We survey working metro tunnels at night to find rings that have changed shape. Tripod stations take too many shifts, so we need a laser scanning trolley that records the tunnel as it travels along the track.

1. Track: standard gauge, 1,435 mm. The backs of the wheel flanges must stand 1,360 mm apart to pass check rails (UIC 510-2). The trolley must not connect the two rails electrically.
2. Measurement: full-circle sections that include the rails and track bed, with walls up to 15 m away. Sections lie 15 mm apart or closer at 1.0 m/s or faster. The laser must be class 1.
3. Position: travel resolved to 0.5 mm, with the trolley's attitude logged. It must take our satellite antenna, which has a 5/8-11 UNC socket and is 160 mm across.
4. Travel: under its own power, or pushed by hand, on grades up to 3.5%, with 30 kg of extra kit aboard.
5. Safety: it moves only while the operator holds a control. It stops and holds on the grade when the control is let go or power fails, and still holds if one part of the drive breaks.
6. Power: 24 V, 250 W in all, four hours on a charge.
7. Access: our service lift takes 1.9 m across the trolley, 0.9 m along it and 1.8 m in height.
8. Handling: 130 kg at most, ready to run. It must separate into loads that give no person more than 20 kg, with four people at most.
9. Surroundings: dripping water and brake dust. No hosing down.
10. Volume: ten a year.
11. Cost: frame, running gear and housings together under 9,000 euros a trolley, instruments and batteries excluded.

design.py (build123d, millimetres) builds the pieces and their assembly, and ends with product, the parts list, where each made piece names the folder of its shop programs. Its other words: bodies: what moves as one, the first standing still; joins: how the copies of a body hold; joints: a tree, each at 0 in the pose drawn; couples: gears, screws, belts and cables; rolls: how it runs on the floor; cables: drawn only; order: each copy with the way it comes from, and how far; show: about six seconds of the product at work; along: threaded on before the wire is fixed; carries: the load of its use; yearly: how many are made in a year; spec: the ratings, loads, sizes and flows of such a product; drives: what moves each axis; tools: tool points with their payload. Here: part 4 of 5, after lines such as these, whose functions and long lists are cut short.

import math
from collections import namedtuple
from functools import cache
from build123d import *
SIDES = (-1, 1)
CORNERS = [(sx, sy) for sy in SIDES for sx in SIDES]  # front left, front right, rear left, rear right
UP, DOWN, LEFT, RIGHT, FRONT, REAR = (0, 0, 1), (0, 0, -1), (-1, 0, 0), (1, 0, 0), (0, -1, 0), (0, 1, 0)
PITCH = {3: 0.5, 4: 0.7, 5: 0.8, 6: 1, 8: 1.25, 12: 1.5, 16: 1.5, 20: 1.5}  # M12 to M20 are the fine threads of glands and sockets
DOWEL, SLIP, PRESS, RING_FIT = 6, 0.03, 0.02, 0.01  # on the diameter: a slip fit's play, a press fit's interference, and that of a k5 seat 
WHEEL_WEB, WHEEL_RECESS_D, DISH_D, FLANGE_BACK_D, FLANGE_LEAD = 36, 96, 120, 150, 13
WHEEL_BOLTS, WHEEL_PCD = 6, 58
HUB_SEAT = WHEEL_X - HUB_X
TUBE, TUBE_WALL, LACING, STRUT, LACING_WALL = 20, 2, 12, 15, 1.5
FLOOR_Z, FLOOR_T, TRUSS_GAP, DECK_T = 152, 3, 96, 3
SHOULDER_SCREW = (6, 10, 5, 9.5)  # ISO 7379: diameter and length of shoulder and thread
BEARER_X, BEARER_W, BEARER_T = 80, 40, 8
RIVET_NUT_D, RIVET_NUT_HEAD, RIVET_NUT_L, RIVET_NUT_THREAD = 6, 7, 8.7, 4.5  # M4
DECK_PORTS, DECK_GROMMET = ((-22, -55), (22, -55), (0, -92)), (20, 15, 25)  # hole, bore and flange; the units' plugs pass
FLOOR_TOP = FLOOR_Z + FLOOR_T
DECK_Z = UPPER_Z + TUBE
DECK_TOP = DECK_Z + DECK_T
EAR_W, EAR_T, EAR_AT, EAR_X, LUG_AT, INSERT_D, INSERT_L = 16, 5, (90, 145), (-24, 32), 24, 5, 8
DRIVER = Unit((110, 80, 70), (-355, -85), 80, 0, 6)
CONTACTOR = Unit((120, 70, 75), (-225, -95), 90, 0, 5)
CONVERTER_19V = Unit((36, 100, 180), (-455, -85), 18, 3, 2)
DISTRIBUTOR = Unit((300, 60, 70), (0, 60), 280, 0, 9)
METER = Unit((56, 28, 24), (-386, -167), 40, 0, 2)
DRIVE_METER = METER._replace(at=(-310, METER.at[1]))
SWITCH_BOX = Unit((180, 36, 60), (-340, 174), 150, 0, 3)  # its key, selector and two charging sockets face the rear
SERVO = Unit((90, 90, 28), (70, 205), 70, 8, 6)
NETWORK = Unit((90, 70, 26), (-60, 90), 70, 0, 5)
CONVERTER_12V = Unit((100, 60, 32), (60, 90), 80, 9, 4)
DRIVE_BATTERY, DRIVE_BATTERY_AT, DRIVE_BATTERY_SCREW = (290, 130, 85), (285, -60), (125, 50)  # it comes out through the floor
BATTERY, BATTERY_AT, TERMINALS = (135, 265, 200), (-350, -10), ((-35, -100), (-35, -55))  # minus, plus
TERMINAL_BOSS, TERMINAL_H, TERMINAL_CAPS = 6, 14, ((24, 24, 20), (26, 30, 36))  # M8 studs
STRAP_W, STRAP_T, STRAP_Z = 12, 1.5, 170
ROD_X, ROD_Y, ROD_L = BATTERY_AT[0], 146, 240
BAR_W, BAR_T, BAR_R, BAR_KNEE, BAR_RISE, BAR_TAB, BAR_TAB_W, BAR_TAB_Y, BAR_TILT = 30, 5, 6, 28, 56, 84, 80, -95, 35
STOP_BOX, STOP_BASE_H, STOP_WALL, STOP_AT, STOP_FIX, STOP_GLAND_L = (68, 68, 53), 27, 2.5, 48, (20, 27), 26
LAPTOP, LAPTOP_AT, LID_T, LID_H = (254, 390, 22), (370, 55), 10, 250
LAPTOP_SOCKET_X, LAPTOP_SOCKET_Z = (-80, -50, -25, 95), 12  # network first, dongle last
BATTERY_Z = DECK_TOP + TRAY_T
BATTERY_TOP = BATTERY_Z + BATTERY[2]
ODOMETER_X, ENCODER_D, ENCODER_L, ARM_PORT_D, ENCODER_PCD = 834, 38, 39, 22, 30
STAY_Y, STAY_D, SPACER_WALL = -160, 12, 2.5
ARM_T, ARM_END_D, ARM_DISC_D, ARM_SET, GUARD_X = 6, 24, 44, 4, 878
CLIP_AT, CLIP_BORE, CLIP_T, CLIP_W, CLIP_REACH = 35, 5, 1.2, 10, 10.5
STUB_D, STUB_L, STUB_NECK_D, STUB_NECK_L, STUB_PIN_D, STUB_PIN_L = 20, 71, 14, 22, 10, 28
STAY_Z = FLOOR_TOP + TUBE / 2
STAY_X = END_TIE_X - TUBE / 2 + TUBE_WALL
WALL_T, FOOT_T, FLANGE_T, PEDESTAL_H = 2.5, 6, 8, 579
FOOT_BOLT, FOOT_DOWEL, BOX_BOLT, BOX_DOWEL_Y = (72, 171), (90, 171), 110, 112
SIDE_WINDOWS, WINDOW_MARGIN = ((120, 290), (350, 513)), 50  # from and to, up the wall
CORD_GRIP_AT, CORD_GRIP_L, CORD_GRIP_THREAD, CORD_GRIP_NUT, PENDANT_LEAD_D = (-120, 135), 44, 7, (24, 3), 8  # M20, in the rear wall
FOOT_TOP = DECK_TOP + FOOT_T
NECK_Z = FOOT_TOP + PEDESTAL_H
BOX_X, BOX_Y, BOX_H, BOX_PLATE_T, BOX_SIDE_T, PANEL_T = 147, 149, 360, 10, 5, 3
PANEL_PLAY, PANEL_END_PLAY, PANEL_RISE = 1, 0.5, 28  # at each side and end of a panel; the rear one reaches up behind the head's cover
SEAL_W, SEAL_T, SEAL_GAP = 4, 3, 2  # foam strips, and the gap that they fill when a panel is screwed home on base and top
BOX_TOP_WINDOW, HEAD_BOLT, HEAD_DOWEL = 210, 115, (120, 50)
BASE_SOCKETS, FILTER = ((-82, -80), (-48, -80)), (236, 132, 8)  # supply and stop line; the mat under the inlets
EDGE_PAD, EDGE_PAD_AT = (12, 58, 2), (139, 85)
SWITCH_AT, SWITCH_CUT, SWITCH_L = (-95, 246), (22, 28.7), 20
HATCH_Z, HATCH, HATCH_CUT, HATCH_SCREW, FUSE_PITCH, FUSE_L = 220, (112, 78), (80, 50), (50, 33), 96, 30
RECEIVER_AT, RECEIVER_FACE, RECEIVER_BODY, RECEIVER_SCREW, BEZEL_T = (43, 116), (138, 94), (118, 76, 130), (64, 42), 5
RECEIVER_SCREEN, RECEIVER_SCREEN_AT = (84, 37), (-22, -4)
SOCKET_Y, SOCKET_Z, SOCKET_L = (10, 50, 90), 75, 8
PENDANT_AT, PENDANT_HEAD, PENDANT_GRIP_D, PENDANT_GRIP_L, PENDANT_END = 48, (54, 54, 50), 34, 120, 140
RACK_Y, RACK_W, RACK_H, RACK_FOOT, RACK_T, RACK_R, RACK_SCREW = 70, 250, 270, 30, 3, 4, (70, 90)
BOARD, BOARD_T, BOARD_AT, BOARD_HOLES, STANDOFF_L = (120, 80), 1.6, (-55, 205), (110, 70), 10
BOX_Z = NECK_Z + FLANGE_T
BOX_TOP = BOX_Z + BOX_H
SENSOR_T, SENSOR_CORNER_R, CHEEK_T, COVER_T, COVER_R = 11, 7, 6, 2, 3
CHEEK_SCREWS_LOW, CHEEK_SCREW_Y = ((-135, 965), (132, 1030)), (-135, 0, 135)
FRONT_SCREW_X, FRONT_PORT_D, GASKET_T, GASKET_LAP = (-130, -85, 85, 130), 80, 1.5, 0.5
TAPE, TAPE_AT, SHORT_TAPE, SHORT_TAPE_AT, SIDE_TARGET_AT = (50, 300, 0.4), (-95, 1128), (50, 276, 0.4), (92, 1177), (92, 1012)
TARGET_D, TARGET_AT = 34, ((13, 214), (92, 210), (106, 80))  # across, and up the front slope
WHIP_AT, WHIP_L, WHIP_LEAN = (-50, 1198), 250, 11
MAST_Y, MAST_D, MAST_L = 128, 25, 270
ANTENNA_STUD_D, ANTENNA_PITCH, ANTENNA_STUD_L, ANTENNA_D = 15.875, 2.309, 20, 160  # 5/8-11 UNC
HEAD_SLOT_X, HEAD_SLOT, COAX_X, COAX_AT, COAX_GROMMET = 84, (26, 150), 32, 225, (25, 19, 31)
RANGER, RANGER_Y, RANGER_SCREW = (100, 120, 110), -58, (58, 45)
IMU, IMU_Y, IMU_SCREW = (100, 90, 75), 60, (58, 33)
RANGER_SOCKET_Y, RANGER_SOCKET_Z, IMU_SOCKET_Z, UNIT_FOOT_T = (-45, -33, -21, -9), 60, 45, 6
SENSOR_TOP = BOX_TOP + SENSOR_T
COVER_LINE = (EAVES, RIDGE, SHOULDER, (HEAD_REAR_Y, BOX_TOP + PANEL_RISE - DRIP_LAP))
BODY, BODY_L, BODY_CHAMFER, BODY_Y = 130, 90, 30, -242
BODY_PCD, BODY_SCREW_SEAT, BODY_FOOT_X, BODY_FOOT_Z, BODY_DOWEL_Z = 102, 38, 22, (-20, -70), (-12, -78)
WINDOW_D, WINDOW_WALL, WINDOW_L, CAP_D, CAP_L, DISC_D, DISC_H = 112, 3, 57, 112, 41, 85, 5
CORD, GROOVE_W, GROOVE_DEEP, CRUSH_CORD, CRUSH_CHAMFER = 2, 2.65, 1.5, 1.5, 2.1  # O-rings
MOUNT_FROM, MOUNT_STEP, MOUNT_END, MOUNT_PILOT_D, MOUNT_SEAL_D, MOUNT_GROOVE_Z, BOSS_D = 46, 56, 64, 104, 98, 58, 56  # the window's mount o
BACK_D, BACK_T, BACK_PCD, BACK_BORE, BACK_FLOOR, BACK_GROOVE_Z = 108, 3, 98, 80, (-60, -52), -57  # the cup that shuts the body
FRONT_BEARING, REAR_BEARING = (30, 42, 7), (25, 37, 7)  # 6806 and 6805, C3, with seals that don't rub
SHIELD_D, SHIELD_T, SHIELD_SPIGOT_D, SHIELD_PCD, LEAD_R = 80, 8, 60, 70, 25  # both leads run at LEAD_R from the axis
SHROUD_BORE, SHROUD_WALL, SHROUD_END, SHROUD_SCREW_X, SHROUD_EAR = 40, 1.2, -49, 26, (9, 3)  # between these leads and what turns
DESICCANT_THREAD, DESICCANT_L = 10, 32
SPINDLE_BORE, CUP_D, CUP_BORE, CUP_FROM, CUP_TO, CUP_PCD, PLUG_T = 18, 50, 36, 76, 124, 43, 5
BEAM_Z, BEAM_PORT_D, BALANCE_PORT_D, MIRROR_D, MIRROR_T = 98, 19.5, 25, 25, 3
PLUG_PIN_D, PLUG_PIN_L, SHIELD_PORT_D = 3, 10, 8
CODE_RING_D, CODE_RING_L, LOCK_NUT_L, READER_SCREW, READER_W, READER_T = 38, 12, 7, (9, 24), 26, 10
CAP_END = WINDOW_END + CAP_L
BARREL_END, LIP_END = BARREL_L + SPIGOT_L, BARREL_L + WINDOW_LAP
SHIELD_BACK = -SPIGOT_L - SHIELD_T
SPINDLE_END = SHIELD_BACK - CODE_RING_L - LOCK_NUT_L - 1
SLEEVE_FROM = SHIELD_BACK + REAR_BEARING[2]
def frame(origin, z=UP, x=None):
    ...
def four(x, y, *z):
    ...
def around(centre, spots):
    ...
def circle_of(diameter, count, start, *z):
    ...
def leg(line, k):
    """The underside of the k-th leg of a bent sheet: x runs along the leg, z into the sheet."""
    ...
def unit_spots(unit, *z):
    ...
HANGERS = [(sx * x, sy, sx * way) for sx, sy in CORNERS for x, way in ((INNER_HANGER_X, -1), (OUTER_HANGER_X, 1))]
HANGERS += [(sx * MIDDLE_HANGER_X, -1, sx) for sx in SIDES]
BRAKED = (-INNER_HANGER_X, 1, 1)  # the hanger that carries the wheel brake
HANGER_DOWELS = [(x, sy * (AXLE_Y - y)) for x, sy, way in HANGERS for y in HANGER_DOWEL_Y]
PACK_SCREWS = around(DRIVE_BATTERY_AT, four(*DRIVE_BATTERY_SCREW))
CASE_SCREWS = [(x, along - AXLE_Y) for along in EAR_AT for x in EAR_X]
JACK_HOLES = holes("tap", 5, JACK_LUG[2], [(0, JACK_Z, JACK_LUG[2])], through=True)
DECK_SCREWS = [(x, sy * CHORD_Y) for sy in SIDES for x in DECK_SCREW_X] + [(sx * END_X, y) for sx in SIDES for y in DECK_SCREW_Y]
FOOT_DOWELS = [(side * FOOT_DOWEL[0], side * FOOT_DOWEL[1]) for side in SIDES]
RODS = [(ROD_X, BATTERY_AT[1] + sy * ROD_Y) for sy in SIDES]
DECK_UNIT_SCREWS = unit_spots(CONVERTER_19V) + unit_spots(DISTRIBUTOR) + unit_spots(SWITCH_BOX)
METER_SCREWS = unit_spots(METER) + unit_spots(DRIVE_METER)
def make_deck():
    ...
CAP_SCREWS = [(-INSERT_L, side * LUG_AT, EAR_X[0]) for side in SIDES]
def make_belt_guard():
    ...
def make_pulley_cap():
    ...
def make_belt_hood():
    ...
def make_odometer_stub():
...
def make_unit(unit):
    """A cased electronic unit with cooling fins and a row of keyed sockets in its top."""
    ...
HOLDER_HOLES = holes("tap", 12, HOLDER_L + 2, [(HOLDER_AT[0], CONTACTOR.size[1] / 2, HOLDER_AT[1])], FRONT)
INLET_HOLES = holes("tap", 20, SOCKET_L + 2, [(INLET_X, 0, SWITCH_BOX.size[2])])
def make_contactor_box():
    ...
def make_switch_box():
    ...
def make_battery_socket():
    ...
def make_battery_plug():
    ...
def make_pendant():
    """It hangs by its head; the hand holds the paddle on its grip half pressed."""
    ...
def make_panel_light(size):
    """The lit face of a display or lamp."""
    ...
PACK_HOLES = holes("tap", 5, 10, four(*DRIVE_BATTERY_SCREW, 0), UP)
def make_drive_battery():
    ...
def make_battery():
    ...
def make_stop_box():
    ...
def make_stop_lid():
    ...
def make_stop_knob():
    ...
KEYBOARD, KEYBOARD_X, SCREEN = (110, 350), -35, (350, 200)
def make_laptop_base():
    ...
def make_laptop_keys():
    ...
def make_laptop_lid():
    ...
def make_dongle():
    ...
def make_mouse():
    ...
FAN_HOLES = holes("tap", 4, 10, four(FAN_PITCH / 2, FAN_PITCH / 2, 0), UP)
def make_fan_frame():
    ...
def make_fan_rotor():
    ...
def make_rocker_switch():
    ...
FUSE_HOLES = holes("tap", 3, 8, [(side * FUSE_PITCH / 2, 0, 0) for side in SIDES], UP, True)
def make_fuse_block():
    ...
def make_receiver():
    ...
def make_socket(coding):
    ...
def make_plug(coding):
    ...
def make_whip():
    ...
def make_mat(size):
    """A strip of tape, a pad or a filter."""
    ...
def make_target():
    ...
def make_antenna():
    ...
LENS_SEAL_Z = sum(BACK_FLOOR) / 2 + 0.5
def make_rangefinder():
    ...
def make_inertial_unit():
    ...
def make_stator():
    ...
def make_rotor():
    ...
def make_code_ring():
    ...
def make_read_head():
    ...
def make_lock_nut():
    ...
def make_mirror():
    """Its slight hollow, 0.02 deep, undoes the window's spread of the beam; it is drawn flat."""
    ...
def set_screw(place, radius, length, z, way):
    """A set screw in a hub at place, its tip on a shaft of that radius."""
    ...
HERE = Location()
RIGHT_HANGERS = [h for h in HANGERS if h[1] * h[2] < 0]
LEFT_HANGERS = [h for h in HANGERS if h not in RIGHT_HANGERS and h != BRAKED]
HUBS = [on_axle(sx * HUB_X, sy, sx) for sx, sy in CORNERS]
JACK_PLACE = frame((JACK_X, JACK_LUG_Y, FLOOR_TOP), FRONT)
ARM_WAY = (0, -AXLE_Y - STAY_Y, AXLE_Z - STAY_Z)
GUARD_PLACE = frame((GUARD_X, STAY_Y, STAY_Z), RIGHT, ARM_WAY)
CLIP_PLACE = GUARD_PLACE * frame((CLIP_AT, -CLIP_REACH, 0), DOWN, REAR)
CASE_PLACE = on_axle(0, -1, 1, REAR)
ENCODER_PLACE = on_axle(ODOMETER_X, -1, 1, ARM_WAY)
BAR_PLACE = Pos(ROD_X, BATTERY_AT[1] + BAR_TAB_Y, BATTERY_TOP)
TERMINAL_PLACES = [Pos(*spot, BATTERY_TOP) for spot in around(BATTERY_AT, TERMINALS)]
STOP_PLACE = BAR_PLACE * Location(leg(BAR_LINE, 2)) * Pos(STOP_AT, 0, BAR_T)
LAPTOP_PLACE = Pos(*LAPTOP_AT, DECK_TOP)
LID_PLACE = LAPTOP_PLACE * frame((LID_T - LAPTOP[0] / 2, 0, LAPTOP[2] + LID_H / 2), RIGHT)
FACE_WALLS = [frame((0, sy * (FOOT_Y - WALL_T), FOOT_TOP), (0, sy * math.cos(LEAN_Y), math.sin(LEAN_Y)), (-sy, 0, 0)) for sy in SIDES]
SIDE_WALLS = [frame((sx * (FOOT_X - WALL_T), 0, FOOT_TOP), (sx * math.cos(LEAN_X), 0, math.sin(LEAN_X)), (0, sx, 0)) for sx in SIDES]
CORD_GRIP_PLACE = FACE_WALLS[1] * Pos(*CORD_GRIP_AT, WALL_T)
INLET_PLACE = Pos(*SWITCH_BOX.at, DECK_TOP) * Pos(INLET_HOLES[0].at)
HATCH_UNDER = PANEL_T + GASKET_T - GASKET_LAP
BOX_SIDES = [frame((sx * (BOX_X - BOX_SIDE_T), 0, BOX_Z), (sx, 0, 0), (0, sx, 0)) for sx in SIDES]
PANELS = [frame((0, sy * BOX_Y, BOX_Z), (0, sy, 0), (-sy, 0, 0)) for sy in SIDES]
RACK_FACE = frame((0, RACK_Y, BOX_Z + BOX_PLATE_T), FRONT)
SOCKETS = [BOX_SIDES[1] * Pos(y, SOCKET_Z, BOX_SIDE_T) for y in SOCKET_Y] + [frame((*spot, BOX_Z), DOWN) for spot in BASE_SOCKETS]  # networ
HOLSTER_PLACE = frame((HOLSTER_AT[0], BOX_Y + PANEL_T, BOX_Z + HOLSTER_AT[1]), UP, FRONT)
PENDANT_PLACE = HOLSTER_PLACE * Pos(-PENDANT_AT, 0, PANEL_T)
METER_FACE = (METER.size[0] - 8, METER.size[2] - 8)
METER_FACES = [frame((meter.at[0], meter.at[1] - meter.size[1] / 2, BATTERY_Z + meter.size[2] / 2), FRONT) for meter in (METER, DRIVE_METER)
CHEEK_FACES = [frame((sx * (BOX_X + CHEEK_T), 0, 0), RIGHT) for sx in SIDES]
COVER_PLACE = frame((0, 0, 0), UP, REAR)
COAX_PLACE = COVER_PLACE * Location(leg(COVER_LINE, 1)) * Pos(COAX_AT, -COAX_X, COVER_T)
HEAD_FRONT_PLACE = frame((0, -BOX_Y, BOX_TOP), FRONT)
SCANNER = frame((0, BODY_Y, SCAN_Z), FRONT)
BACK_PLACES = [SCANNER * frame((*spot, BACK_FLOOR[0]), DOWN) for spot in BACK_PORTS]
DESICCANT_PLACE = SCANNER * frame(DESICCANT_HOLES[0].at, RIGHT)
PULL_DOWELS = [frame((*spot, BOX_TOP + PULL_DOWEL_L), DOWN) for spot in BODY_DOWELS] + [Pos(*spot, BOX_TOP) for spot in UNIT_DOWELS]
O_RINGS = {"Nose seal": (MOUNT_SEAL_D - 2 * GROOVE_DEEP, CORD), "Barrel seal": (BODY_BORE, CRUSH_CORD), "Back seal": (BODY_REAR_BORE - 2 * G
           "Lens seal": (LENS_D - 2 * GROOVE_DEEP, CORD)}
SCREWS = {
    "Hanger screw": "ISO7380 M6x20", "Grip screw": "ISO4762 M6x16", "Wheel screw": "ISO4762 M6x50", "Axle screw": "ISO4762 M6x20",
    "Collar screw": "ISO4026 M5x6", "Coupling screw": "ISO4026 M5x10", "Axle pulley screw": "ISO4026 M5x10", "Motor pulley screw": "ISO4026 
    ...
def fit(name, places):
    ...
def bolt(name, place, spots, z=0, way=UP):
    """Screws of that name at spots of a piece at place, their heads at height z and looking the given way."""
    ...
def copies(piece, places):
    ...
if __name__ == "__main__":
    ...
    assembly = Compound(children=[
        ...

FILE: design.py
        JACK_PLACE * Pos(JACK_HOLES[0].at) * Rot(0, 0, 30) * make_nut(5),  # Jack nut-1
        CASE_PLACE * make_belt_guard(),  # Belt guard-1
        CASE_PLACE * make_pulley_cap(),  # Pulley cap-1
        CASE_PLACE * make_belt_hood(),  # Belt hood-1
        *copies(make_insert(), [Pos(*spot, FLOOR_TOP + INSERT_L) for spot in CASE_SCREWS] + [CASE_PLACE * frame((INSERT_L, y, z), RIGHT) for _, y, z in CAP_SCREWS]),  # Case insert
        *fit("Case screw", [frame((*spot, FLOOR_Z - EAR_T), DOWN) for spot in CASE_SCREWS] + [CASE_PLACE * frame(spot, LEFT) for spot in CAP_SCREWS]),  # Case screw
        Pos(*DRIVER.at, FLOOR_TOP) * make_unit(DRIVER),  # Motor driver-1
        Pos(*CONTACTOR.at, FLOOR_TOP) * make_contactor_box(),  # Contactor box-1
        Pos(*CONTACTOR.at, FLOOR_TOP) * frame(HOLDER_HOLES[0].at, REAR) * make_fuse_holder(),  # Charging fuse-1
        *bolt("Floor unit screw", HERE, unit_spots(DRIVER) + unit_spots(CONTACTOR), FLOOR_Z, DOWN),  # Floor unit screw
        Pos(*DRIVE_BATTERY_AT, FLOOR_TOP) * make_drive_battery(),  # Drive battery-1
        *bolt("Pack screw", HERE, PACK_SCREWS, FLOOR_Z, DOWN),  # Pack screw

        HUBS[1] * Pos(0, 0, HUB_SEAT + WHEEL_WEB) * make_odometer_stub(),  # Odometer stub-1
        *fit("Clamp screw", [set_screw(ENCODER_PLACE, STUB_PIN_D / 2 - 0.01, 5, CLAMP_MID, way) for way in CLAMP_WAYS]),  # Clamp screw
        ENCODER_PLACE * make_encoder(),  # Encoder-1
        ENCODER_PLACE * make_encoder_shaft(),  # Encoder shaft-1
        *bolt("Encoder screw", ENCODER_PLACE, circle_of(ENCODER_PCD, 3, 60), -ARM_T, DOWN),  # Encoder screw
        frame((ODOMETER_X - ARM_T, STAY_Y, STAY_Z), RIGHT, ARM_WAY) * make_encoder_arm(),  # Encoder arm-1
        GUARD_PLACE * make_guard_arm(),  # Guard arm-1
        CLIP_PLACE * make_cable_clip(),  # Cable clip-1
        *bolt("Clip screw", CLIP_PLACE, [(CLIP_REACH, 0)], 2 * CLIP_T),  # Clip screw
        frame((STAY_X, STAY_Y, STAY_Z), RIGHT) * make_stay(),  # Stay-1
        *fit("Stay screw", [frame((STAY_X - TUBE_WALL, STAY_Y, STAY_Z), LEFT)]),  # Stay screw
        frame((ODOMETER_X, STAY_Y, STAY_Z), RIGHT) * make_arm_spacer(),  # Arm spacer-1
        *bolt("Arm screw", GUARD_PLACE, [(0, 0)], ARM_T),  # Arm screw

        *copies(make_rivet_nut(), [Pos(*spot, DECK_Z) for spot in DECK_SCREWS]),  # Rivet nut
        Pos(0, 0, DECK_Z) * make_deck(),  # Deck-1
        *bolt("Deck screw", HERE, DECK_SCREWS, DECK_TOP),  # Deck screw
        *copies(make_grommet(*DECK_GROMMET, DECK_T), [Pos(*spot, DECK_TOP) for spot in DECK_PORTS]),  # Deck grommet
        Pos(*CONVERTER_19V.at, DECK_TOP) * make_unit(CONVERTER_19V),  # Laptop converter-1
        Pos(*DISTRIBUTOR.at, DECK_TOP) * make_unit(DISTRIBUTOR),  # Distributor-1
        Pos(*SWITCH_BOX.at, DECK_TOP) * make_switch_box(),  # Switch box-1
        INLET_PLACE * make_battery_socket(),  # Battery socket-1
        INLET_PLACE * make_battery_plug(),  # Battery plug-1
        *bolt("Deck unit screw", HERE, DECK_UNIT_SCREWS, DECK_Z, DOWN),  # Deck unit screw
        Pos(*BATTERY_AT, DECK_TOP) * make_battery_tray(),  # Battery tray-1
        *copies(make_cage_post(), [Pos(BATTERY_AT[0] + sx * CAGE_X, BATTERY_AT[1] + sy * CAGE_Y, BATTERY_Z) * Rot(0, 0, turn) for (sx, sy), turn in zip(CORNERS, (0, 90, 270, 180))]),  # Cage post
        Pos(*METER.at, BATTERY_Z) * make_unit(METER),  # Meter-1
        METER_FACES[0] * make_panel_light(METER_FACE),  # Meter display-1
        Pos(*DRIVE_METER.at, BATTERY_Z) * make_unit(DRIVE_METER),  # Drive meter-1
        METER_FACES[1] * make_panel_light(METER_FACE),  # Drive meter display-1
        *bolt("Meter screw", HERE, METER_SCREWS, DECK_Z, DOWN),  # Meter screw
        *copies(make_pin(6, -ROD_L, 0), [Pos(*spot, DECK_Z - 8 + ROD_L) for spot in RODS]),  # Battery rod
        *copies(make_nut(6), [frame((*spot, z), way) for z, way in ((BATTERY_Z, UP), (DECK_Z, DOWN)) for spot in RODS]),  # Rod nut
        Pos(*BATTERY_AT, BATTERY_Z) * make_battery(),  # Battery-1
        Pos(*BATTERY_AT, BATTERY_Z + STRAP_Z) * make_cage_strap(),  # Cage strap-1
        TERMINAL_PLACES[0] * make_terminal_cap(TERMINAL_CAPS[0]),  # Terminal cap-1
        TERMINAL_PLACES[1] * make_terminal_cap(TERMINAL_CAPS[1]),  # Terminal fuse-1
        BAR_PLACE * make_battery_bar(),  # Battery bar-1
        *copies(make_wing_nut(), [Pos(*spot, BATTERY_TOP + BAR_T) for spot in RODS]),  # Wing nut
        STOP_PLACE * make_stop_box(),  # Stop box-1
        STOP_PLACE * make_stop_lid(),  # Stop lid-1
        STOP_PLACE * Pos(0, 0, STOP_BOX[2]) * make_stop_knob(),  # Stop knob-1
        *bolt("Stop screw", STOP_PLACE, STOP_SCREWS, STOP_WALL),  # Stop screw
        LAPTOP_PLACE * make_laptop_base(),  # Laptop base-1
        LAPTOP_PLACE * Pos(KEYBOARD_X, 0, LAPTOP[2] - 2) * make_laptop_keys(),  # Laptop keys-1
        LID_PLACE * make_laptop_lid(),  # Laptop lid-1
        LID_PLACE * Pos(0, 5) * make_panel_light(SCREEN),  # Laptop screen-1
        LAPTOP_PLACE * frame((LAPTOP_SOCKET_X[-1], -LAPTOP[1] / 2, LAPTOP_SOCKET_Z), FRONT) * make_dongle(),  # Dongle-1
        LAPTOP_PLACE * frame((72, 35, LAPTOP[2]), UP, REAR) * make_mouse(),  # Mouse-1

        Pos(0, 0, DECK_TOP) * make_foot_flange(),  # Foot flange-1
        FACE_WALLS[0] * make_pedestal_face(),  # Pedestal face-1
        FACE_WALLS[1] * make_pedestal_back(),  # Pedestal back-1
        CORD_GRIP_PLACE * make_cord_grip(),  # Cord grip-1
        CORD_GRIP_PLACE * frame((0, 0, -WALL_T), DOWN) * make_cord_grip_nut(),  # Cord grip nut-1
        *copies(make_pedestal_side(), SIDE_WALLS),  # Pedestal side
        *copies(make_edge_trim(), [place * Pos(0, SIDE_WINDOWS[0][0]) for place in SIDE_WALLS]),  # Edge trim
        Pos(0, 0, NECK_Z) * make_top_flange(),  # Top flange-1
        *copies(make_pin(DOWEL, 0, 16), [Pos(*spot, DECK_Z - BEARER_T) for spot in FOOT_DOWELS]),  # Foot dowel
        *copies(make_ring(8.4, 16, 1.6), [Pos(spot) for spot in four(*FOOT_BOLT, FOOT_TOP)]),  # Foot washer
        *bolt("Foot bolt", HERE, four(*FOOT_BOLT), FOOT_TOP + 1.6),  # Foot bolt

        *copies(make_pin(DOWEL, 0, 16), [Pos(*spot, z - 8) for spots, z in ((BOX_DOWELS, BOX_Z), (HEAD_DOWELS, BOX_TOP)) for spot in spots]),  # Dowel
        Pos(0, 0, BOX_Z) * make_box_base(),  # Box base-1
        *copies(make_ring(6.4, 12, 1.6), [Pos(spot) for spot in four(BOX_BOLT, BOX_BOLT, NECK_Z - 1.6)]),  # Box washer
        *bolt("Box bolt", HERE, four(BOX_BOLT, BOX_BOLT), NECK_Z - 1.6, DOWN),  # Box bolt
        Pos(0, 0, BOX_Z - FILTER[2]) * make_mat(FILTER),  # Filter mat-1
        Pos(0, 0, BOX_TOP - BOX_PLATE_T) * make_box_top(),  # Box top-1
        BOX_SIDES[0] * make_left_side(),  # Left side-1
        BOX_SIDES[1] * make_right_side(),  # Right side-1
        *[screw for place in BOX_SIDES for screw in bolt("Side screw", place, SIDE_SCREWS, BOX_SIDE_T)],  # Side screw
        *copies(make_mat((SEAL_W, BOX_H, SEAL_T)), [place * Pos(side * (BOX_X - BOX_SIDE_T + SEAL_W / 2), BOX_H / 2, -SEAL_GAP) for place in PANELS for side in SIDES]),  # Side seal
        PANELS[1] * Pos(0, BOX_H + SEAL_W / 2, -SEAL_GAP) * make_mat((2 * (BOX_X - PANEL_PLAY), SEAL_W, SEAL_T)),  # Top seal-1
        PANELS[0] * make_front_panel(),  # Front panel-1
        PANELS[1] * make_rear_panel(),  # Rear panel-1
        *[screw for place in PANELS for screw in bolt("Panel screw", place, PANEL_SCREWS, PANEL_T)],  # Panel screw
        *copies(make_fan_frame(), [PANELS[0] * frame((*spot, 0), DOWN) for spot in FANS]),  # Fan frame
        *copies(make_fan_rotor(), [PANELS[0] * frame((*spot, 0), DOWN) for spot in FANS]),  # Fan rotor
        *bolt("Fan screw", PANELS[0], FAN_SCREWS, PANEL_T),  # Fan screw
        PANELS[0] * Pos(*SWITCH_AT, PANEL_T) * make_rocker_switch(),  # Rocker switch-1
        PANELS[0] * frame((0, HATCH_Z, 0), DOWN) * make_fuse_block(),  # Fuse block-1
        *bolt("Fuse screw", PANELS[0], FUSE_SCREWS, PANEL_T),  # Fuse screw
        PANELS[0] * Pos(0, HATCH_Z, HATCH_UNDER) * make_fuse_hatch(),  # Fuse hatch-1
        PANELS[0] * Pos(0, HATCH_Z, HATCH_UNDER - GASKET_T) * make_hatch_gasket(),  # Hatch gasket-1
        *bolt("Hatch screw", PANELS[0], HATCH_SCREWS, HATCH_UNDER + PANEL_T),  # Hatch screw
        PANELS[0] * Pos(*RECEIVER_AT, PANEL_T) * make_receiver(),  # Receiver-1
        PANELS[0] * Pos(*RECEIVER_AT, PANEL_T + BEZEL_T) * Pos(*RECEIVER_SCREEN_AT) * make_panel_light(RECEIVER_SCREEN),  # Receiver display-1
        *bolt("Receiver screw", PANELS[0], RECEIVER_SCREWS, PANEL_T + BEZEL_T),  # Receiver screw
        PANELS[0] * Pos(*EDGE_PAD_AT, PANEL_T) * make_mat(EDGE_PAD),  # Edge pad-1
        HOLSTER_PLACE * make_holster(),  # Holster-1
        *bolt("Holster screw", PANELS[1], HOLSTER_SCREWS, 2 * PANEL_T),  # Holster screw
        PENDANT_PLACE * make_pendant(),  # Pendant-1
        PENDANT_PLACE * Pos(0, 0, PENDANT_HEAD[2]) * make_stop_knob(),  # Pendant knob-1
        SOCKETS[0] * make_socket("X"),  # Network socket-1
        SOCKETS[0] * make_plug("X"),  # Network plug-1
        SOCKETS[1] * make_socket("A"),  # Odometer socket-1
        SOCKETS[1] * make_plug("A"),  # Odometer plug-1
        SOCKETS[2] * make_socket("B"),  # Drive socket-1
        SOCKETS[2] * make_plug("B"),  # Drive plug-1
        SOCKETS[3] * make_socket("L"),  # Supply socket-1
        SOCKETS[3] * make_plug("L"),  # Supply plug-1
        SOCKETS[4] * make_socket("D"),  # Stop socket-1
        SOCKETS[4] * make_plug("D"),  # Stop plug-1
        frame((0, RACK_Y, BOX_Z + BOX_PLATE_T), UP, FRONT) * make_equipment_rack(),  # Equipment rack-1
        *bolt("Rack screw", HERE, RACK_SCREWS, BOX_Z + BOX_PLATE_T + RACK_T),  # Rack screw
        RACK_FACE * Pos(*SERVO.at) * make_unit(SERVO),  # Scanner servo-1
        RACK_FACE * Pos(*NETWORK.at) * make_unit(NETWORK),  # Network switch-1
        RACK_FACE * Pos(*CONVERTER_12V.at) * make_unit(CONVERTER_12V),  # Converter-1
        *bolt("Rack unit screw", RACK_FACE, RACK_UNIT_SCREWS, -RACK_T, DOWN),  # Rack unit screw
        *copies(make_standoff(), [RACK_FACE * Pos(*spot) for spot in around(BOARD_AT, BOARD_SPOTS)]),  # Standoff
        *bolt("Standoff screw", RACK_FACE, around(BOARD_AT, BOARD_SPOTS), -RACK_T, DOWN),  # Standoff screw
        RACK_FACE * Pos(*BOARD_AT, STANDOFF_L) * make_timing_board(),  # Timing board-1
        *bolt("Board screw", RACK_FACE, around(BOARD_AT, BOARD_SPOTS), STANDOFF_L + BOARD_T),  # Board screw

        Pos(0, 0, BOX_TOP) * make_sensor_plate(),  # Sensor plate-1

        *bolt("Head bolt", HERE, four(HEAD_BOLT, HEAD_BOLT), SENSOR_TOP),  # Head bolt
        *copies(make_pull_dowel(), PULL_DOWELS),  # Pull dowel
        Pos(HEAD_SLOT_X, 0, SENSOR_TOP) * make_slot_rim(),  # Slot rim-1
        Pos(0, RANGER_Y, SENSOR_TOP) * make_rangefinder(),  # Rangefinder-1
        Pos(0, IMU_Y, SENSOR_TOP) * make_inertial_unit(),  # Inertial unit-1
        *bolt("Sensor screw", HERE, UNIT_SCREWS, SENSOR_TOP + UNIT_FOOT_T),  # Sensor screw
        CHEEK_FACES[0] * make_left_cheek(),  # Left cheek-1
        CHEEK_FACES[1] * Pos(0, 0, -CHEEK_T) * make_right_cheek(),  # Right cheek-1
        *[screw for place, sx in zip(CHEEK_FACES, SIDES) for screw in bolt("Cheek screw", place, CHEEK_SCREWS, 0, (0, 0, sx))],  # Cheek screw
        *[screw for place, sx in zip(CHEEK_FACES, SIDES) for screw in bolt("Skirt screw", place, CHEEK_SCREWS_LOW, 0, (0, 0, sx))],  # Skirt screw
        HEAD_FRONT_PLACE * make_head_front(),  # Head front-1
        *bolt("Head front screw", HEAD_FRONT_PLACE, [(x, SENSOR_T / 2) for x in FRONT_SCREW_X], COVER_T),  # Head front screw
        HEAD_FRONT_PLACE * Pos(0, 0, COVER_T) * make_head_gasket(),  # Head gasket-1
        COVER_PLACE * make_head_cover(),  # Head cover-1
        *fit("Cover screw", [COVER_PLACE * frame(hole.at, hole.along, REAR) * Pos(0, 0, COVER_T) for hole in COVER_HOLES]),  # Cover screw
        *copies(make_target(), [COVER_PLACE * Location(leg(COVER_LINE, 0)) * Pos(along, -x, COVER_T) for x, along in TARGET_AT] + [CHEEK_FACES[1] * Pos(*SIDE_TARGET_AT)]),  # Target
        CHEEK_FACES[1] * Pos(*TAPE_AT) * make_mat(TAPE),  # Reflective strip-1
        CHEEK_FACES[1] * Pos(*SHORT_TAPE_AT) * make_mat(SHORT_TAPE),  # Short strip-1
        CHEEK_FACES[1] * Pos(*WHIP_AT) * Rot(0, 0, -WHIP_LEAN) * make_whip(),  # Whip antenna-1
        Pos(0, MAST_Y, SENSOR_TOP) * make_antenna_mast(),  # Antenna mast-1
        *bolt("Mast screw", HERE, [(0, MAST_Y)], BOX_TOP, DOWN),  # Mast screw
        COAX_PLACE * make_grommet(*COAX_GROMMET, COVER_T, pierced=4),  # Cover grommet-1
        Pos(0, MAST_Y, BOOT_Z) * make_mast_boot(),  # Mast boot-1
        Pos(0, MAST_Y, SENSOR_TOP + MAST_L) * make_antenna(),  # Antenna-1

        SCANNER * make_scanner_body(),  # Scanner body-1
        *bolt("Body screw", HERE, BODY_SCREWS, BOX_TOP, DOWN),  # Body screw
        SCANNER * make_scanner_barrel(),  # Scanner barrel-1
        *bolt("Barrel screw", SCANNER, BODY_BOLTS, -BODY_SCREW_SEAT, DOWN),  # Barrel screw
        SCANNER * Pos(0, 0, -CRUSH_CORD / 2) * make_o_ring(*O_RINGS["Barrel seal"]),  # Barrel seal-1
        SCANNER * make_scanner_back(),  # Scanner back-1
        *bolt("Back screw", SCANNER, BACK_SCREWS, -BODY_L, DOWN),  # Back screw
        SCANNER * Pos(0, 0, BACK_GROOVE_Z + GROOVE_W / 2) * make_o_ring(*O_RINGS["Back seal"]),  # Back seal-1
        SCANNER * Pos(0, 0, LENS_SEAL_Z) * make_o_ring(*O_RINGS["Lens seal"]),  # Lens seal-1
        *copies(make_gland(), BACK_PLACES),  # Gland
        DESICCANT_PLACE * make_desiccant(),  # Desiccant-1
        SCANNER * make_end_shield(),  # End shield-1
        *bolt("Shield screw", SCANNER, circle_of(SHIELD_PCD, 4, 0), SHIELD_BACK, DOWN),  # Shield screw
        SCANNER * Pos(0, 0, BARREL_END - FRONT_BEARING[2]) * make_outer_ring(*FRONT_BEARING),  # Front bearing outer-1
        SCANNER * Pos(0, 0, BARREL_END - FRONT_BEARING[2]) * make_inner_ring(*FRONT_BEARING),  # Front bearing inner-1
        SCANNER * Pos(0, 0, SHIELD_BACK) * make_outer_ring(*REAR_BEARING),  # Rear bearing outer-1
        SCANNER * Pos(0, 0, SHIELD_BACK) * make_inner_ring(*REAR_BEARING),  # Rear bearing inner-1
        SCANNER * make_stator(),  # Scanner stator-1
        SCANNER * make_rotor(),  # Scanner rotor-1
        SCANNER * make_spindle(),  # Spindle-1
        SCANNER * make_rotor_sleeve(),  # Rotor sleeve-1
        SCANNER * Pos(0, 0, SLEEVE_FROM - 0.1) * make_wave_washer(),  # Wave washer-1
        SCANNER * make_code_ring(),  # Code ring-1
        SCANNER * Pos(0, 0, SPINDLE_END + 1) * make_lock_nut(),  # Lock nut-1
        SCANNER * make_read_head(),  # Read head-1
        *bolt("Reader screw", SCANNER, READER_SCREWS, SHIELD_BACK - READER_T, DOWN),  # Reader screw
        SCANNER * make_lead_shroud(),  # Lead shroud-1
        *bolt("Shroud screw", SCANNER, SHROUD_SCREWS, SHIELD_BACK - SHROUD_EAR[1], DOWN),  # Shroud screw
        SCANNER * make_mirror_plug(),  # Mirror plug-1
        SCANNER * frame((0, 0, BEAM_Z), tuple(Vector(MIRROR_WAY).normalized()), REAR) * make_mirror(),  # Mirror-1
        *bolt("Mirror plug screw", SCANNER, CUP_SCREWS, CUP_TO + PLUG_T),  # Mirror plug screw
        SCANNER * Pos(*PLUG_PIN, CUP_TO + PLUG_T - PLUG_PIN_L) * make_pin(PLUG_PIN_D, 0, PLUG_PIN_L),  # Mirror dowel-1
        SCANNER * make_window_mount(),  # Window mount-1
        SCANNER * Pos(0, 0, MOUNT_GROOVE_Z + GROOVE_W / 2) * make_o_ring(*O_RINGS["Nose seal"]),  # Nose seal-1
        *fit("Nose screw", [SCANNER * frame(hole.at, way, UP) for hole, way in zip(MOUNT_HOLES, MOUNT_WAYS)]),  # Nose screw
        SCANNER * make_scanner_window(),  # Scanner window-1
        SCANNER * make_scanner_cap(),  # Scanner cap-1
        SCANNER * make_end_disc(),  # End disc-1
        *bolt("Disc screw", SCANNER, [(0, 0)], CAP_END + DISC_H),  # Disc screw
    ])


# The product

def some(name, *numbers):
    return [f"{name}-{n}" for n in numbers]


def span(name, last, first=1):
    return some(name, *range(first, last + 1))


def thread(male, d, pitch, start, end):
    return {"male": male, "d": d, "pitch": pitch, "from": list(start), "to": list(end)}


def tapped(pattern):
    return [thread(False, h.size, PITCH[h.size], h.at, tuple(Vector(h.at) + Vector(h.along) * h.depth)) for h in pattern if h.kind == "tap"]


def made(material, finish, *names, **more):
    return {name: {"folder": name.lower().replace(" ", "_"), "material": material, "finish": finish, **more} for name in names}


def bought(name, material, finish, grams, threads=None):
    return {"bought": name, "material": material, "finish": finish, "grams": grams, **({"threads": threads} if threads else {})}


def cased(name, unit, finish, grams, ports=()):
    return bought(name, "aluminium", finish, grams, tapped([*unit_holes(unit), *ports]))


STEEL, ALLOY, SHEET_ALLOY, YELLOW = "mild steel S235", "aluminium 6061-T6", "aluminium 5052-H32", "#f2c414 paint"
GEAR_MOTOR = "brushless planetary gear motor 60 mm, 24 V, 100 W, 6 A, 10:1, 300 rpm, 3 N m, with encoder and 0.32 N m spring brake"
WHEEL_BRAKE = "spring-applied brake 3 N m, 24 V 20 W, bore 15, 87 x 42, with flange and dust ring"
SCAN_MOTOR = "frameless motor 50 x 14, bore 26, 24 V, 6500 rpm, 0.15 N m, 5 A, Hall sensors"
ODOMETER = "incremental encoder 38 mm, blind hollow shaft 10 mm, stator coupling for 0.5 mm radial and 1 mm axial, 2000 pulses, 12 V, RS-422, IP65"
RING_ENCODER = "magnetic ring encoder, bore 25, with read head, 5 V"
COMPUTER, FAN_UNIT = "17 inch laptop computer, 19 V", "axial fan 60 x 60 x 25, 24 V 2 W, with M4 inserts"
RECEIVER, WORK_LAMP = "GNSS receiver with display and keys, panel mount, RS-232 time message, 3.3 V second pulse, 12 V 5 W", "work lamp with LEDs, 24 V 18 W, M8 stud"
STOP_STATION, BATTERY_METER = "emergency stop station 68 x 68, 40 mm head, 2 NC, grey, with M20 gland", "battery meter 24 V with blue display"
RED_METER = "battery meter 24 V with red display"
PENDANT = "hand-held enabling switch, 3 positions, 2 channels, with emergency stop, start button and 3 m coiled lead, IP66"
CONNECTORS = {"Network": "X-coded, 8 pins", "Odometer": "A-coded, 8 pins", "Drive": "B-coded, 5 pins", "Supply": "L-coded, 16 A", "Stop": "D-coded, 4 pins"}
TERMINAL_THREAD = thread(False, 8, PITCH[8], (0, 0, TERMINAL_BOSS), (0, 0, TERMINAL_H + 2))
THIN_BEARING = "thin section bearing 30 x 42 x 7, radial, 2.9 kN"

PIECES = {
    **made("structural steel S355", YELLOW, "Floor plate"),
    **made(STEEL, YELLOW, "Lower chord", "Upper chord", "Cross tie", "Deck tie", "End tie", "Middle tie", "Post", "End post", "Diagonal", "End diagonal",
           "End strut", "Bearer", "Shelf rib", "Grip lug", "Rest pad", "Jack lug", "Hanger pad", "Motor bracket", "Foot flange", "Top flange", "Pedestal face", "Pedestal back",
           "Pedestal side"),
    **made(STEEL, "zinc steel", "Axle washer"),
    **made(SHEET_ALLOY, "black paint", "Battery bar"),
    **made(SHEET_ALLOY, YELLOW, "Deck"),
    **made(ALLOY, YELLOW, "Right hanger", "Left hanger", "Brake hanger", "Hub"),
    **made(ALLOY, "black paint", "Grip", "Arm spacer"),
    **made("PA12", "black plastic", "Belt guard", "Pulley cap", "Belt hood", "Slot rim", "Lead shroud"),
    **made("foam", "black rubber", "Head gasket", "Hatch gasket"),
    **made(ALLOY, "black anodised aluminium", "Mirror plug"),
    **made("alloy steel 42CrMo4", "dark grey steel", "Centre shaft", "Half shaft", "Stub axle", "Brake axle", "Stay"),
    **made("alloy steel 42CrMo4", "zinc steel", "Odometer stub"),
    **made("stainless steel 303", "stainless steel", "Collar", "Rotor sleeve"),
    **made("stainless steel 303", "blackened steel", "Spindle", threads=[thread(True, 25, 1.5, *[(0, 0, z) for z in SPINDLE_THREAD])]),
    **made("PA6", "black plastic", "Wheel"),
    **made(ALLOY, "aluminium", "Wheel ring", "Encoder arm", "Guard arm", "Battery tray", "Box base", "Box top", "Left side", "Right side",
           "Sensor plate", "Scanner body", "Scanner barrel", "End shield", "Scanner cap", "Scanner back", "Window mount"),
    **made(ALLOY, "aluminium", "Antenna mast", threads=[thread(True, ANTENNA_STUD_D, ANTENNA_PITCH, (0, 0, MAST_L + 4), (0, 0, MAST_L + ANTENNA_STUD_L))]),
    **made(SHEET_ALLOY, "aluminium", "Front panel", "Rear panel", "Fuse hatch", "Equipment rack", "Holster", "Cage post"),
    **made(ALLOY, "#8b8d86 paint", "Left cheek", "Right cheek"),
    **made(SHEET_ALLOY, "#4a4e4b paint", "Head cover", "Head front"),
    **made(ALLOY, "#b01226 paint", "End disc"),
    **made("acrylic", "#6e1018 clear", "Scanner window"),
    **made("FR4", "green", "Timing board"),
    **{name: {"bought": size, "finish": "stainless steel"} for name, size in SCREWS.items()},
    **{name: {"bought": size} for name, size in {
        "Shelf nut": "ISO7040 M8", "Rod nut": "ISO4032 M6", "Jack nut": "ISO4032 M5", "Case insert": f"INSERT M4x{INSERT_L}", "Bracket washer": "ISO7089 M5",
        "Foot washer": "ISO7089 M8", "Box washer": "ISO7089 M6", "Battery rod": f"ROD M6x{ROD_L}", "Foot dowel": "ISO2338 6x16", "Dowel": "ISO2338 6x16",
        "Hanger dowel": "ISO2338 6x16", "Mirror dowel": f"ISO2338 {PLUG_PIN_D}x{PLUG_PIN_L}",
        "Axle bearing outer": "BEARING 6002", "Axle bearing inner": "BEARING 6002", "Rear bearing outer": "BEARING 6805", "Rear bearing inner": "BEARING 6805"}.items()},
    **{name: {"bought": f"ORING {bore:g}x{cord:g}"} for name, (bore, cord) in O_RINGS.items()},
    "Front bearing outer": bought(THIN_BEARING, "bearing steel", "steel", 15),
    "Front bearing inner": bought(THIN_BEARING, "bearing steel", "steel", 10),
    "Wave washer": {**bought("wave spring washer for bearing 6805, 36.6 x 32 x 0.4, 60 N", "spring steel", "bright steel", 0.8), "flexible": True},
    "Backing ring": bought("shim ring 15 x 21 x 1, steel, DIN 988", "steel strip, cold rolled", "steel", 1.3),
    "Wing nut": bought("wing nut M6 with nylon locking ring", "steel", "zinc steel", 8, [thread(False, 6, PITCH[6], (0, 0, 0), (0, 0, 7.8))]),
    "Rivet nut": bought("blind rivet nut M4, countersunk head, sheet 1.5-3.5, steel", "steel", "zinc steel", 1.1,
                        [thread(False, 4, PITCH[4], (0, 0, RIVET_NUT_THREAD - RIVET_NUT_L), (0, 0, -RIVET_NUT_L))]),
    "Deck grommet": {**bought("rubber grommet for a 20 mm hole, 20 x 15, 3 mm panel", "rubber", "black rubber", 2.17), "flexible": True},
    "Cover grommet": {**bought("rubber grommet, blind, for a 25 mm hole, 25 x 19, 2 mm panel", "rubber", "black rubber", 3.28), "flexible": True},
    "Gland": bought("nylon dome gland M12 x 1.5 for a tapped wall, 4 to 7 mm cable", "PA6", "light grey plastic", 4, [thread(True, 12, PITCH[12], (0, 0, -GLAND_THREAD), (0, 0, 0))]),
    "Desiccant": bought("screw-in desiccant cartridge M20 x 1.5 with seal, fluted cap and indicator", "aluminium", "grey paint", 25,
                        [thread(True, 20, PITCH[20], (0, 0, -DESICCANT_THREAD), (0, 0, 0))]),
    "Cord grip": bought("brass cable gland M20 x 1.5 with two-screw saddle clamp and bell mouth, 7 to 13 mm cable", "brass", "nickel", 75,
                        [thread(True, 20, PITCH[20], (0, 0, -CORD_GRIP_THREAD), (0, 0, 0))]),
    "Cord grip nut": bought("brass gland locknut M20 x 1.5", "brass", "nickel", 4, [thread(False, 20, PITCH[20], (0, 0, 0), (0, 0, CORD_GRIP_NUT[1]))]),
    "Charging fuse": bought("sealed panel fuse holder M12 x 1.5 with 7.5 A fuse, 32 V", "PA66", "black plastic", 10, [thread(True, 12, PITCH[12], (0, 0, -GLAND_THREAD), (0, 0, 0))]),
    "Battery socket": bought("circular power socket, 2 poles, 40 A, keyed, M20 x 1.5, IP67", "brass", "nickel", 35,
                             [thread(True, 20, PITCH[20], (0, 0, -SOCKET_L), (0, 0, 0)), thread(True, 20, 1, (0, 0, 3), (0, 0, 16))]),
    "Battery plug": bought("circular power plug, 2 shrouded poles, 40 A, keyed, with locking ring, IP67", "PA66", "black plastic", 45, [thread(False, 20, 1, (0, 0, 6), (0, 0, 16))]),
    "Pull dowel": bought("hardened dowel pin 6 m6 x 20 with M4 pulling thread, ISO 8735", "steel", "bright steel", 3.6, tapped(PULL_HOLES)),
    "Grip pin": bought("shoulder screw 6 x 10, M5, ISO 7379, 12.9", "alloy steel 12.9", "blackened steel", 5.9, [thread(True, 5, PITCH[5], (0, 0, -2.4), (0, 0, -SHOULDER_SCREW[3]))]),
    "Side seal": bought("self-adhesive soft closed-cell EPDM foam strip 4 x 3, 360 long", "foam", "black rubber", 0.6),
    "Top seal": bought("self-adhesive soft closed-cell EPDM foam strip 4 x 3, 292 long", "foam", "black rubber", 0.5),
    "Mast boot": {**bought("self-adhesive roof flashing for a 25 mm pipe, EPDM", "rubber", "black rubber", 8), "flexible": True},
    "Filter mat": bought("filter mat G3, 236 x 132 x 8, open foam with a self-adhesive rim", "foam", "black rubber", 8),
    "Edge pad": bought("self-adhesive rubber strip 12 x 58 x 2", "rubber", "dark grey rubber", 2),
    "Cable clip": bought("nylon P-clip 5 mm, 10 wide, M4, black", "PA6", "black plastic", 0.6),
    "Edge trim": {**bought("self-gripping edge trim for 2.5 mm sheet, 186 long", "PVC", "#f2c414 plastic", 6), "flexible": True},
    "Cage strap": {**bought("hook and loop strap 12 x 1000", "fabric", "black plastic", 12), "flexible": True},
    "Terminal cap": bought("insulated terminal nut for an M8 stud", "PA66", "black plastic", 20, [TERMINAL_THREAD]),
    "Terminal fuse": bought("covered fuse holder for an M8 stud, 32 V, with 25 A fuse", "PA66", "#5a1418 plastic", 60, [TERMINAL_THREAD]),
    "Key": bought("parallel key DIN6885 A 5 x 5 x 16, steel C45", "steel C45", "bright steel", 2.9),
    "Standoff": bought("hexagon standoff M3 x 10, female-female, 5.5 across flats, brass", "brass", "brass", 1.76,
                       [thread(False, 3, PITCH[3], (0, 0, z), (0, 0, STANDOFF_L / 2)) for z in (0, STANDOFF_L)]),
    "Tube plug": bought("tube end plug or cap, plug for tube 20 x 20 x 1-2", "polyethylene", "#f2c414 plastic", 1.8),
    "Towing eye": bought("eye bolt DIN580 M8, 140 kg, stainless A2", "stainless steel", "stainless steel", 47, [thread(True, 8, PITCH[8], (0, 0, -13), (0, 0, 0))]),
    "Lock nut": bought("bearing lock nut KM5, M25 x 1.5, self-locking", "steel", "steel", 25, [thread(False, 25, 1.5, (0, 0, 0), (0, 0, LOCK_NUT_L))]),
    "Coupling": bought("double disc coupling 39 x 66, bores 15 with keyway, 12 N m, 0.3 mm offset", "aluminium", "aluminium", 170, tapped(COUPLING_HOLES)),
    "Axle pulley": bought("timing pulley HTD 5M, 40 teeth, 15 mm belt, bore 16, keyway", "aluminium 6061", "black paint", 176, tapped(pulley_holes(AXLE_PULLEY))),
    "Motor pulley": bought("timing pulley HTD 5M, 24 teeth, 15 mm belt, bore 12, keyway", "aluminium 6061", "black paint", 59, tapped(pulley_holes(MOTOR_PULLEY))),
    "Belt": {**bought("timing belt round-tooth 5 mm, 15 wide, endless, 700 long, 140 teeth", "rubber", "black rubber", 36), "flexible": True},
    "Gear motor": bought(GEAR_MOTOR, "steel", "black paint", 2300, tapped(MOTOR_HOLES)),
    "Motor shaft": bought(GEAR_MOTOR, "steel C45", "steel", 55),
    "Wheel brake": bought(WHEEL_BRAKE, "steel", "zinc steel", 1100),
    "Brake hub": bought(WHEEL_BRAKE, "steel", "steel", 50),
    "Encoder": bought(ODOMETER, "aluminium", "aluminium", 110, tapped(ENCODER_HOLES)),
    "Encoder shaft": bought(ODOMETER, "stainless steel", "steel", 40, tapped(CLAMP_HOLES)),
    "Scanner stator": bought(SCAN_MOTOR, "laminated silicon steel and copper", "copper", 114),
    "Scanner rotor": bought(SCAN_MOTOR, "steel ring with neodymium magnets", "nickel", 49),
    "Code ring": bought(RING_ENCODER, "steel", "blackened steel", 50),
    "Read head": bought(RING_ENCODER, "aluminium", "black plastic", 8),
    "Mirror": bought("elliptical mirror 25 x 35 x 3, concave cylinder, f 2.6 m, protected gold", "glass", "chrome", 5),
    "Rangefinder": bought("coaxial pulsed laser rangefinder module, 16 mm aperture, 905 nm, class 1, 1 to 60 m, 500 kHz, 12 V 30 W, with Ethernet, encoder and second-pulse inputs",
                          "aluminium", "black anodised aluminium", 1900),
    "Inertial unit": bought("fibre gyro inertial unit, 200 Hz, 12 V 12 W", "aluminium", "grey paint", 1100),
    "Antenna": bought("GNSS survey antenna 160 mm, 5/8-11 UNC, TNC", "ASA", "#dcdcc8 plastic", 450, [thread(False, ANTENNA_STUD_D, ANTENNA_PITCH, (0, 0, 0), (0, 0, ANTENNA_STUD_L + 3))]),
    "Whip antenna": bought("2.4 GHz whip antenna with elbow, M6 stud", "ABS", "white plastic", 35, [thread(True, 6, PITCH[6], (0, 0, -CHEEK_T), (0, 0, 0))]),
    "Receiver": bought(RECEIVER, "aluminium", "#d8dabf paint", 900),
    "Receiver display": bought(RECEIVER, "glass", "#23262a plastic", 10),
    "Fan frame": bought(FAN_UNIT, "PBT", "grey plastic", 38, tapped(FAN_HOLES)),
    "Fan rotor": bought(FAN_UNIT, "PBT", "dark grey plastic", 26),
    "Rocker switch": bought("rocker switch 31 x 25, cut-out 28.5 x 22, 2-pole, 16 A, 24 V", "PA66", "#9a1c22 plastic", 15),
    "Fuse block": bought("blade fuse block, 6 ways, 32 V, with fuses and minus bar", "PA66", "black plastic", 90, tapped(FUSE_HOLES)),
    **{f"{use} socket": bought(f"M12 circular panel socket, {kind}, M16 x 1.5", "brass", "nickel", 18,
                               [thread(True, 16, PITCH[16], (0, 0, -SOCKET_L), (0, 0, 0)), thread(True, 12, 1, (0, 0, 3), (0, 0, 12))]) for use, kind in CONNECTORS.items()},
    **{f"{use} plug": bought(f"M12 circular cable plug, {kind}", "brass", "nickel", 22, [thread(False, 12, 1, (0, 0, 4), (0, 0, 12))]) for use, kind in CONNECTORS.items()},
    "Scanner servo": cased("brushless servo drive 24 V, 5 A, 10 A peak, with safe torque off and RS-422 encoder output", SERVO, "black anodised aluminium", 180),
    "Network switch": cased("Ethernet switch with serial port and wireless access point, 12 V 4 W", NETWORK, "blue paint", 200),
    "Converter": cased("DC converter 24 V to 12 V, 8 A, with three fused outputs", CONVERTER_12V, "aluminium", 280),
    "Motor driver": cased("brushless motor driver 24 V, 10 A, 20 A peak, with ramps, speed limit, two enable inputs, ready output and brake contact, IP65", DRIVER, "#b9bcb0 paint", 520),
    "Contactor box": cased("contactor box 24 V, 40 A, with main relay, drive contactor, brake relay and charging diode, IP65", CONTACTOR, "#9a5a22 plastic", 420, HOLDER_HOLES),
    "Laptop converter": cased("DC converter 24 V to 19 V, 6 A, IP65", CONVERTER_19V, "aluminium", 600),
    "Distributor": cased("DC distributor 24 V with main relay, safety relay with monitored reset, and an electronic fuse for each output, IP65", DISTRIBUTOR, "#e8e4c8 plastic", 650),
    "Meter": cased(BATTERY_METER, METER, "black plastic", 40),
    "Meter display": bought(BATTERY_METER, "acrylic", "#3c9cff plastic", 2),
    "Drive meter": cased(RED_METER, DRIVE_METER, "black plastic", 40),
    "Drive meter display": bought(RED_METER, "acrylic", "#ff4a5a plastic", 2),
    "Switch box": cased("control station 24 V with main key switch, push/drive selector, two charging sockets, charging diode, and 7.5 A and 1 A fuses, IP65",
                        SWITCH_BOX, "dark grey plastic", 300, INLET_HOLES),
    "Pendant": bought(PENDANT, "PA66", "black plastic", 210),
    "Pendant knob": bought(PENDANT, "PA66", "red plastic", 25),
    "Drive battery": bought("LiFePO4 battery pack 24 V 20 Ah with protection board, thermistor and 20 A fuse", "ABS", "black plastic", 4300, tapped(PACK_HOLES)),
    "Battery": bought("LiFePO4 battery pack 24 V 40 Ah with protection board, thermistor and handle", "ABS", "#45423f plastic", 8500,
                      [thread(True, 8, PITCH[8], (*spot, BATTERY[2] + TERMINAL_BOSS), (*spot, BATTERY[2] + TERMINAL_H)) for spot in TERMINALS]),
    "Stop box": bought(STOP_STATION, "ABS", "#c4c6bc plastic", 80),
    "Stop lid": bought(STOP_STATION, "ABS", "#c4c6bc plastic", 40),
    "Stop knob": bought(STOP_STATION, "PA66", "red plastic", 25),
    "Lamp": bought(WORK_LAMP, "aluminium", "black paint", 380, [thread(True, 8, PITCH[8], (0, 0, -14), (0, 0, 0))]),
    "Lamp lens": bought(WORK_LAMP, "PC", "white plastic", 6),
    "Laptop base": bought(COMPUTER, "PC-ABS", "black plastic", 2100),
    "Laptop keys": bought(COMPUTER, "ABS", "#4a1f28 plastic", 120),
    "Laptop lid": bought(COMPUTER, "PC-ABS", "black plastic", 600),
    "Laptop screen": bought(COMPUTER, "glass", "#d9d6c8 plastic", 170),
    "Dongle": bought("USB licence dongle", "ABS", "white plastic", 6),
    "Mouse": bought("wireless mouse", "ABS", "#e0143c plastic", 55),
    "Reflective strip": bought("self-adhesive reflective tape 50 x 300", "PVC", "white plastic", 8),
    "Short strip": bought("self-adhesive reflective tape 50 x 276", "PVC", "white plastic", 7),
    "Target": bought("self-adhesive survey target 34 mm", "PVC", "white plastic", 1),
}

HANGER_NAMES = {h: f"{name}-{n}" for name, kind in (("Right hanger", RIGHT_HANGERS), ("Left hanger", LEFT_HANGERS), ("Brake hanger", [BRAKED])) for n, h in enumerate(kind, 1)}
SHAFT_NAMES = ["Half shaft-1", "Half shaft-2", "Brake axle-1", "Stub axle-1", "Centre shaft-1"]  # each carries two bearings, in the order of HANGERS
SHAFT_KEYS = [(4, 5), (6, 7), (8, 9), (10,), (1, 2, 3)]
WHEEL_RINGS = ["Wheel ring-1", "Odometer stub-1", "Wheel ring-2", "Wheel ring-3"]
INNER_ENDS = [["Collar-1", "Collar screw-1"], ["Collar-2", "Collar screw-2"], ["Brake hub-1", "Axle washer-5", "Axle screw-5"], ["Collar-3", "Collar screw-3"]]


def wheel_set(n):
    """What turns with the n-th wheel."""
    return [SHAFT_NAMES[n - 1], *some("Key", *SHAFT_KEYS[n - 1]), *some("Axle bearing inner", 2 * n - 1, 2 * n), *some("Backing ring", 2 * n - 1, 2 * n), *INNER_ENDS[n - 1],
            *span("Wheel screw", WHEEL_BOLTS * n, WHEEL_BOLTS * (n - 1) + 1), *[f"{name}-{n}" for name in ("Hub", "Wheel", "Axle washer", "Axle screw")], WHEEL_RINGS[n - 1]]


BODIES = {
    "chassis": ["Floor plate-1"],
    "front axle": [*wheel_set(1), *wheel_set(2), "Centre shaft-1", *span("Key", 3), *some("Axle bearing inner", 9, 10), *some("Collar", 4, 5), *some("Collar screw", 4, 5),
                   *some("Backing ring", 9, 10), *span("Coupling", 2), *span("Coupling screw", 4), "Axle pulley-1", "Axle pulley screw-1", *span("Clamp screw", 2), "Encoder shaft-1"],
    "left rear wheel": wheel_set(3),
    "right rear wheel": wheel_set(4),
    "motor": ["Motor shaft-1", "Motor pulley-1", "Motor pulley screw-1"],
    "scan mirror": ["Spindle-1", "Scanner rotor-1", "Rotor sleeve-1", "Front bearing inner-1", "Rear bearing inner-1", "Code ring-1", "Lock nut-1", "Mirror plug-1", "Mirror-1",
                    "Mirror dowel-1", *span("Mirror plug screw", 4)],
}


def joined(how, one, others):
    return [[other, one, how] for other in others]


FACE_NAMES = ["Pedestal face-1", "Pedestal back-1"]
# All welds are MIG fillets, TIG on the battery cage.
JOINS = joined("weld", "Floor plate-1", span("Lower chord", 2) + span("Cross tie", 2) + span("End tie", 2) + span("Shelf rib", 8) + span("Grip lug", 8) + ["Jack lug-1"]
               + span("Hanger pad", len(HANGERS)))
for n in (1, 2):
    row, end = (2 * n - 1, 2 * n), (n, n + 2)  # the corners of the front or rear truss, and of the left or right end
    lacing = span("Diagonal", 6 * n, 6 * n - 5) + some("Post", *row) + some("End post", *row)
    JOINS += joined("weld", f"Lower chord-{n}", lacing + some("End strut", *row) + span("Cross tie", 2) + span("End tie", 2) + span("Shelf rib", 4 * n, 4 * n - 3))
    JOINS += joined("weld", f"Upper chord-{n}", lacing + span("Bearer", 2))
    JOINS += joined("weld", f"Cross tie-{n}", some("End diagonal", *end) + [f"Post-{n + 4}", f"Middle tie-{n}"])
    JOINS += joined("weld", f"Deck tie-{n}", some("End diagonal", *end) + some("End post", *end) + [f"Post-{n + 4}"])
    JOINS += joined("weld", f"End tie-{n}", [f"Middle tie-{n}"]) + joined("press", f"Lower chord-{n}", some("Tube plug", *row))
    JOINS += joined("crimp", f"Upper chord-{n}", span("Rivet nut", 5 * n, 5 * n - 4)) + joined("crimp", f"Deck tie-{n}", span("Rivet nut", 2 * n + 10, 2 * n + 9))
    JOINS += joined("clamp", f"Pedestal side-{n}", [f"Edge trim-{n}"])
    JOINS += joined("weld", FACE_NAMES[n - 1], span("Pedestal side", 2)) + joined("press", f"Bearer-{n}", [f"Foot dowel-{n}"])
JOINS += [[f"End strut-{n}", f"End post-{n}", "weld"] for n in range(1, 5)]
JOINS += [join for flange in ("Foot flange-1", "Top flange-1") for join in joined("weld", flange, FACE_NAMES + span("Pedestal side", 2))]
JOINS += joined("weld", "Battery tray-1", span("Cage post", 4)) + [["Cage strap-1", post, "tie"] for post in span("Cage post", 4)]
JOINS += joined("snap", "Deck-1", span("Deck grommet", 3)) + joined("snap", "Head cover-1", ["Cover grommet-1"])
JOINS += joined("press", "Belt hood-1", span("Case insert", 4)) + joined("press", "Belt guard-1", some("Case insert", 5, 6))  # melted in
JOINS += [[f"Hanger dowel-{k + 1}", f"Hanger pad-{k // 2 + 1}", "press"] for k in range(len(HANGER_DOWELS))]
JOINS += [[f"Axle bearing inner-{k + 1}", SHAFT_NAMES[k // 2], "press"] for k in range(len(HANGERS))]
JOINS += joined("press", "Top flange-1", some("Dowel", 1, 2)) + joined("press", "Box top-1", some("Dowel", 3, 4)) + joined("press", "Sensor plate-1", span("Pull dowel", 6))
JOINS += joined("glue", "Left side-1", some("Side seal", 1, 4)) + joined("glue", "Right side-1", some("Side seal", 2, 3))
JOINS += joined("press", "Spindle-1", ["Front bearing inner-1", "Rear bearing inner-1", "Mirror dowel-1"]) + joined("glue", "Scanner window-1", ["Window mount-1", "Scanner cap-1"])
JOINS += joined("glue", "Head cover-1", [*span("Target", 3), "Mast boot-1"]) + joined("glue", "Right cheek-1", ["Reflective strip-1", "Short strip-1", "Target-4"])
JOINS += [["Scanner stator-1", "Scanner barrel-1", "glue"], ["Mirror-1", "Mirror plug-1", "glue"], ["Rocker switch-1", "Front panel-1", "snap"],
          ["Head gasket-1", "Head front-1", "glue"], ["Slot rim-1", "Sensor plate-1", "glue"], ["Filter mat-1", "Box base-1", "glue"], ["Edge pad-1", "Front panel-1", "glue"],
          ["Top seal-1", "Sensor plate-1", "glue"], ["Hatch gasket-1", "Fuse hatch-1", "glue"],
          ["Receiver display-1", "Receiver-1", "glue"], ["Meter display-1", "Meter-1", "glue"], ["Drive meter display-1", "Drive meter-1", "glue"],  # bonded in by their makers
          ["Pendant-1", "Holster-1", "rests"],
          ["Laptop base-1", "Deck-1", "rests"], ["Mouse-1", "Laptop base-1", "rests"],
          ["Dongle-1", "Laptop base-1", "press"]]  # the USB socket's springs hold it


def put(what, way=None, travel=40):
    step = {"put": [what] if isinstance(what, str) else what}
    return {**step, "from": list(way), "travel": travel} if way else step


def led_in(what, *moves):
    return {**put(what), "path": [list(move) for move in moves]}


def by_window(what, sx, sy):
    """Through an upper side window of the pedestal, and up into its place."""
    return led_in(what, (0, 0, -130), (0, -60 * sy, 0), (200 * sx, 0, 0))


def group(name, *steps):
    return {"group": name, "steps": list(steps)}


def seen(place, way=UP):
    """A direction of the piece at place, in the product."""
    return tuple((place * Pos(way)).position - place.position)


def hanger_group(k):
    return group(f"hanger {k}", put(HANGER_NAMES[HANGERS[k - 1]]), put([f"Axle bearing outer-{k}", f"Axle bearing inner-{k}"], (HANGERS[k - 1][2], 0, 0)))
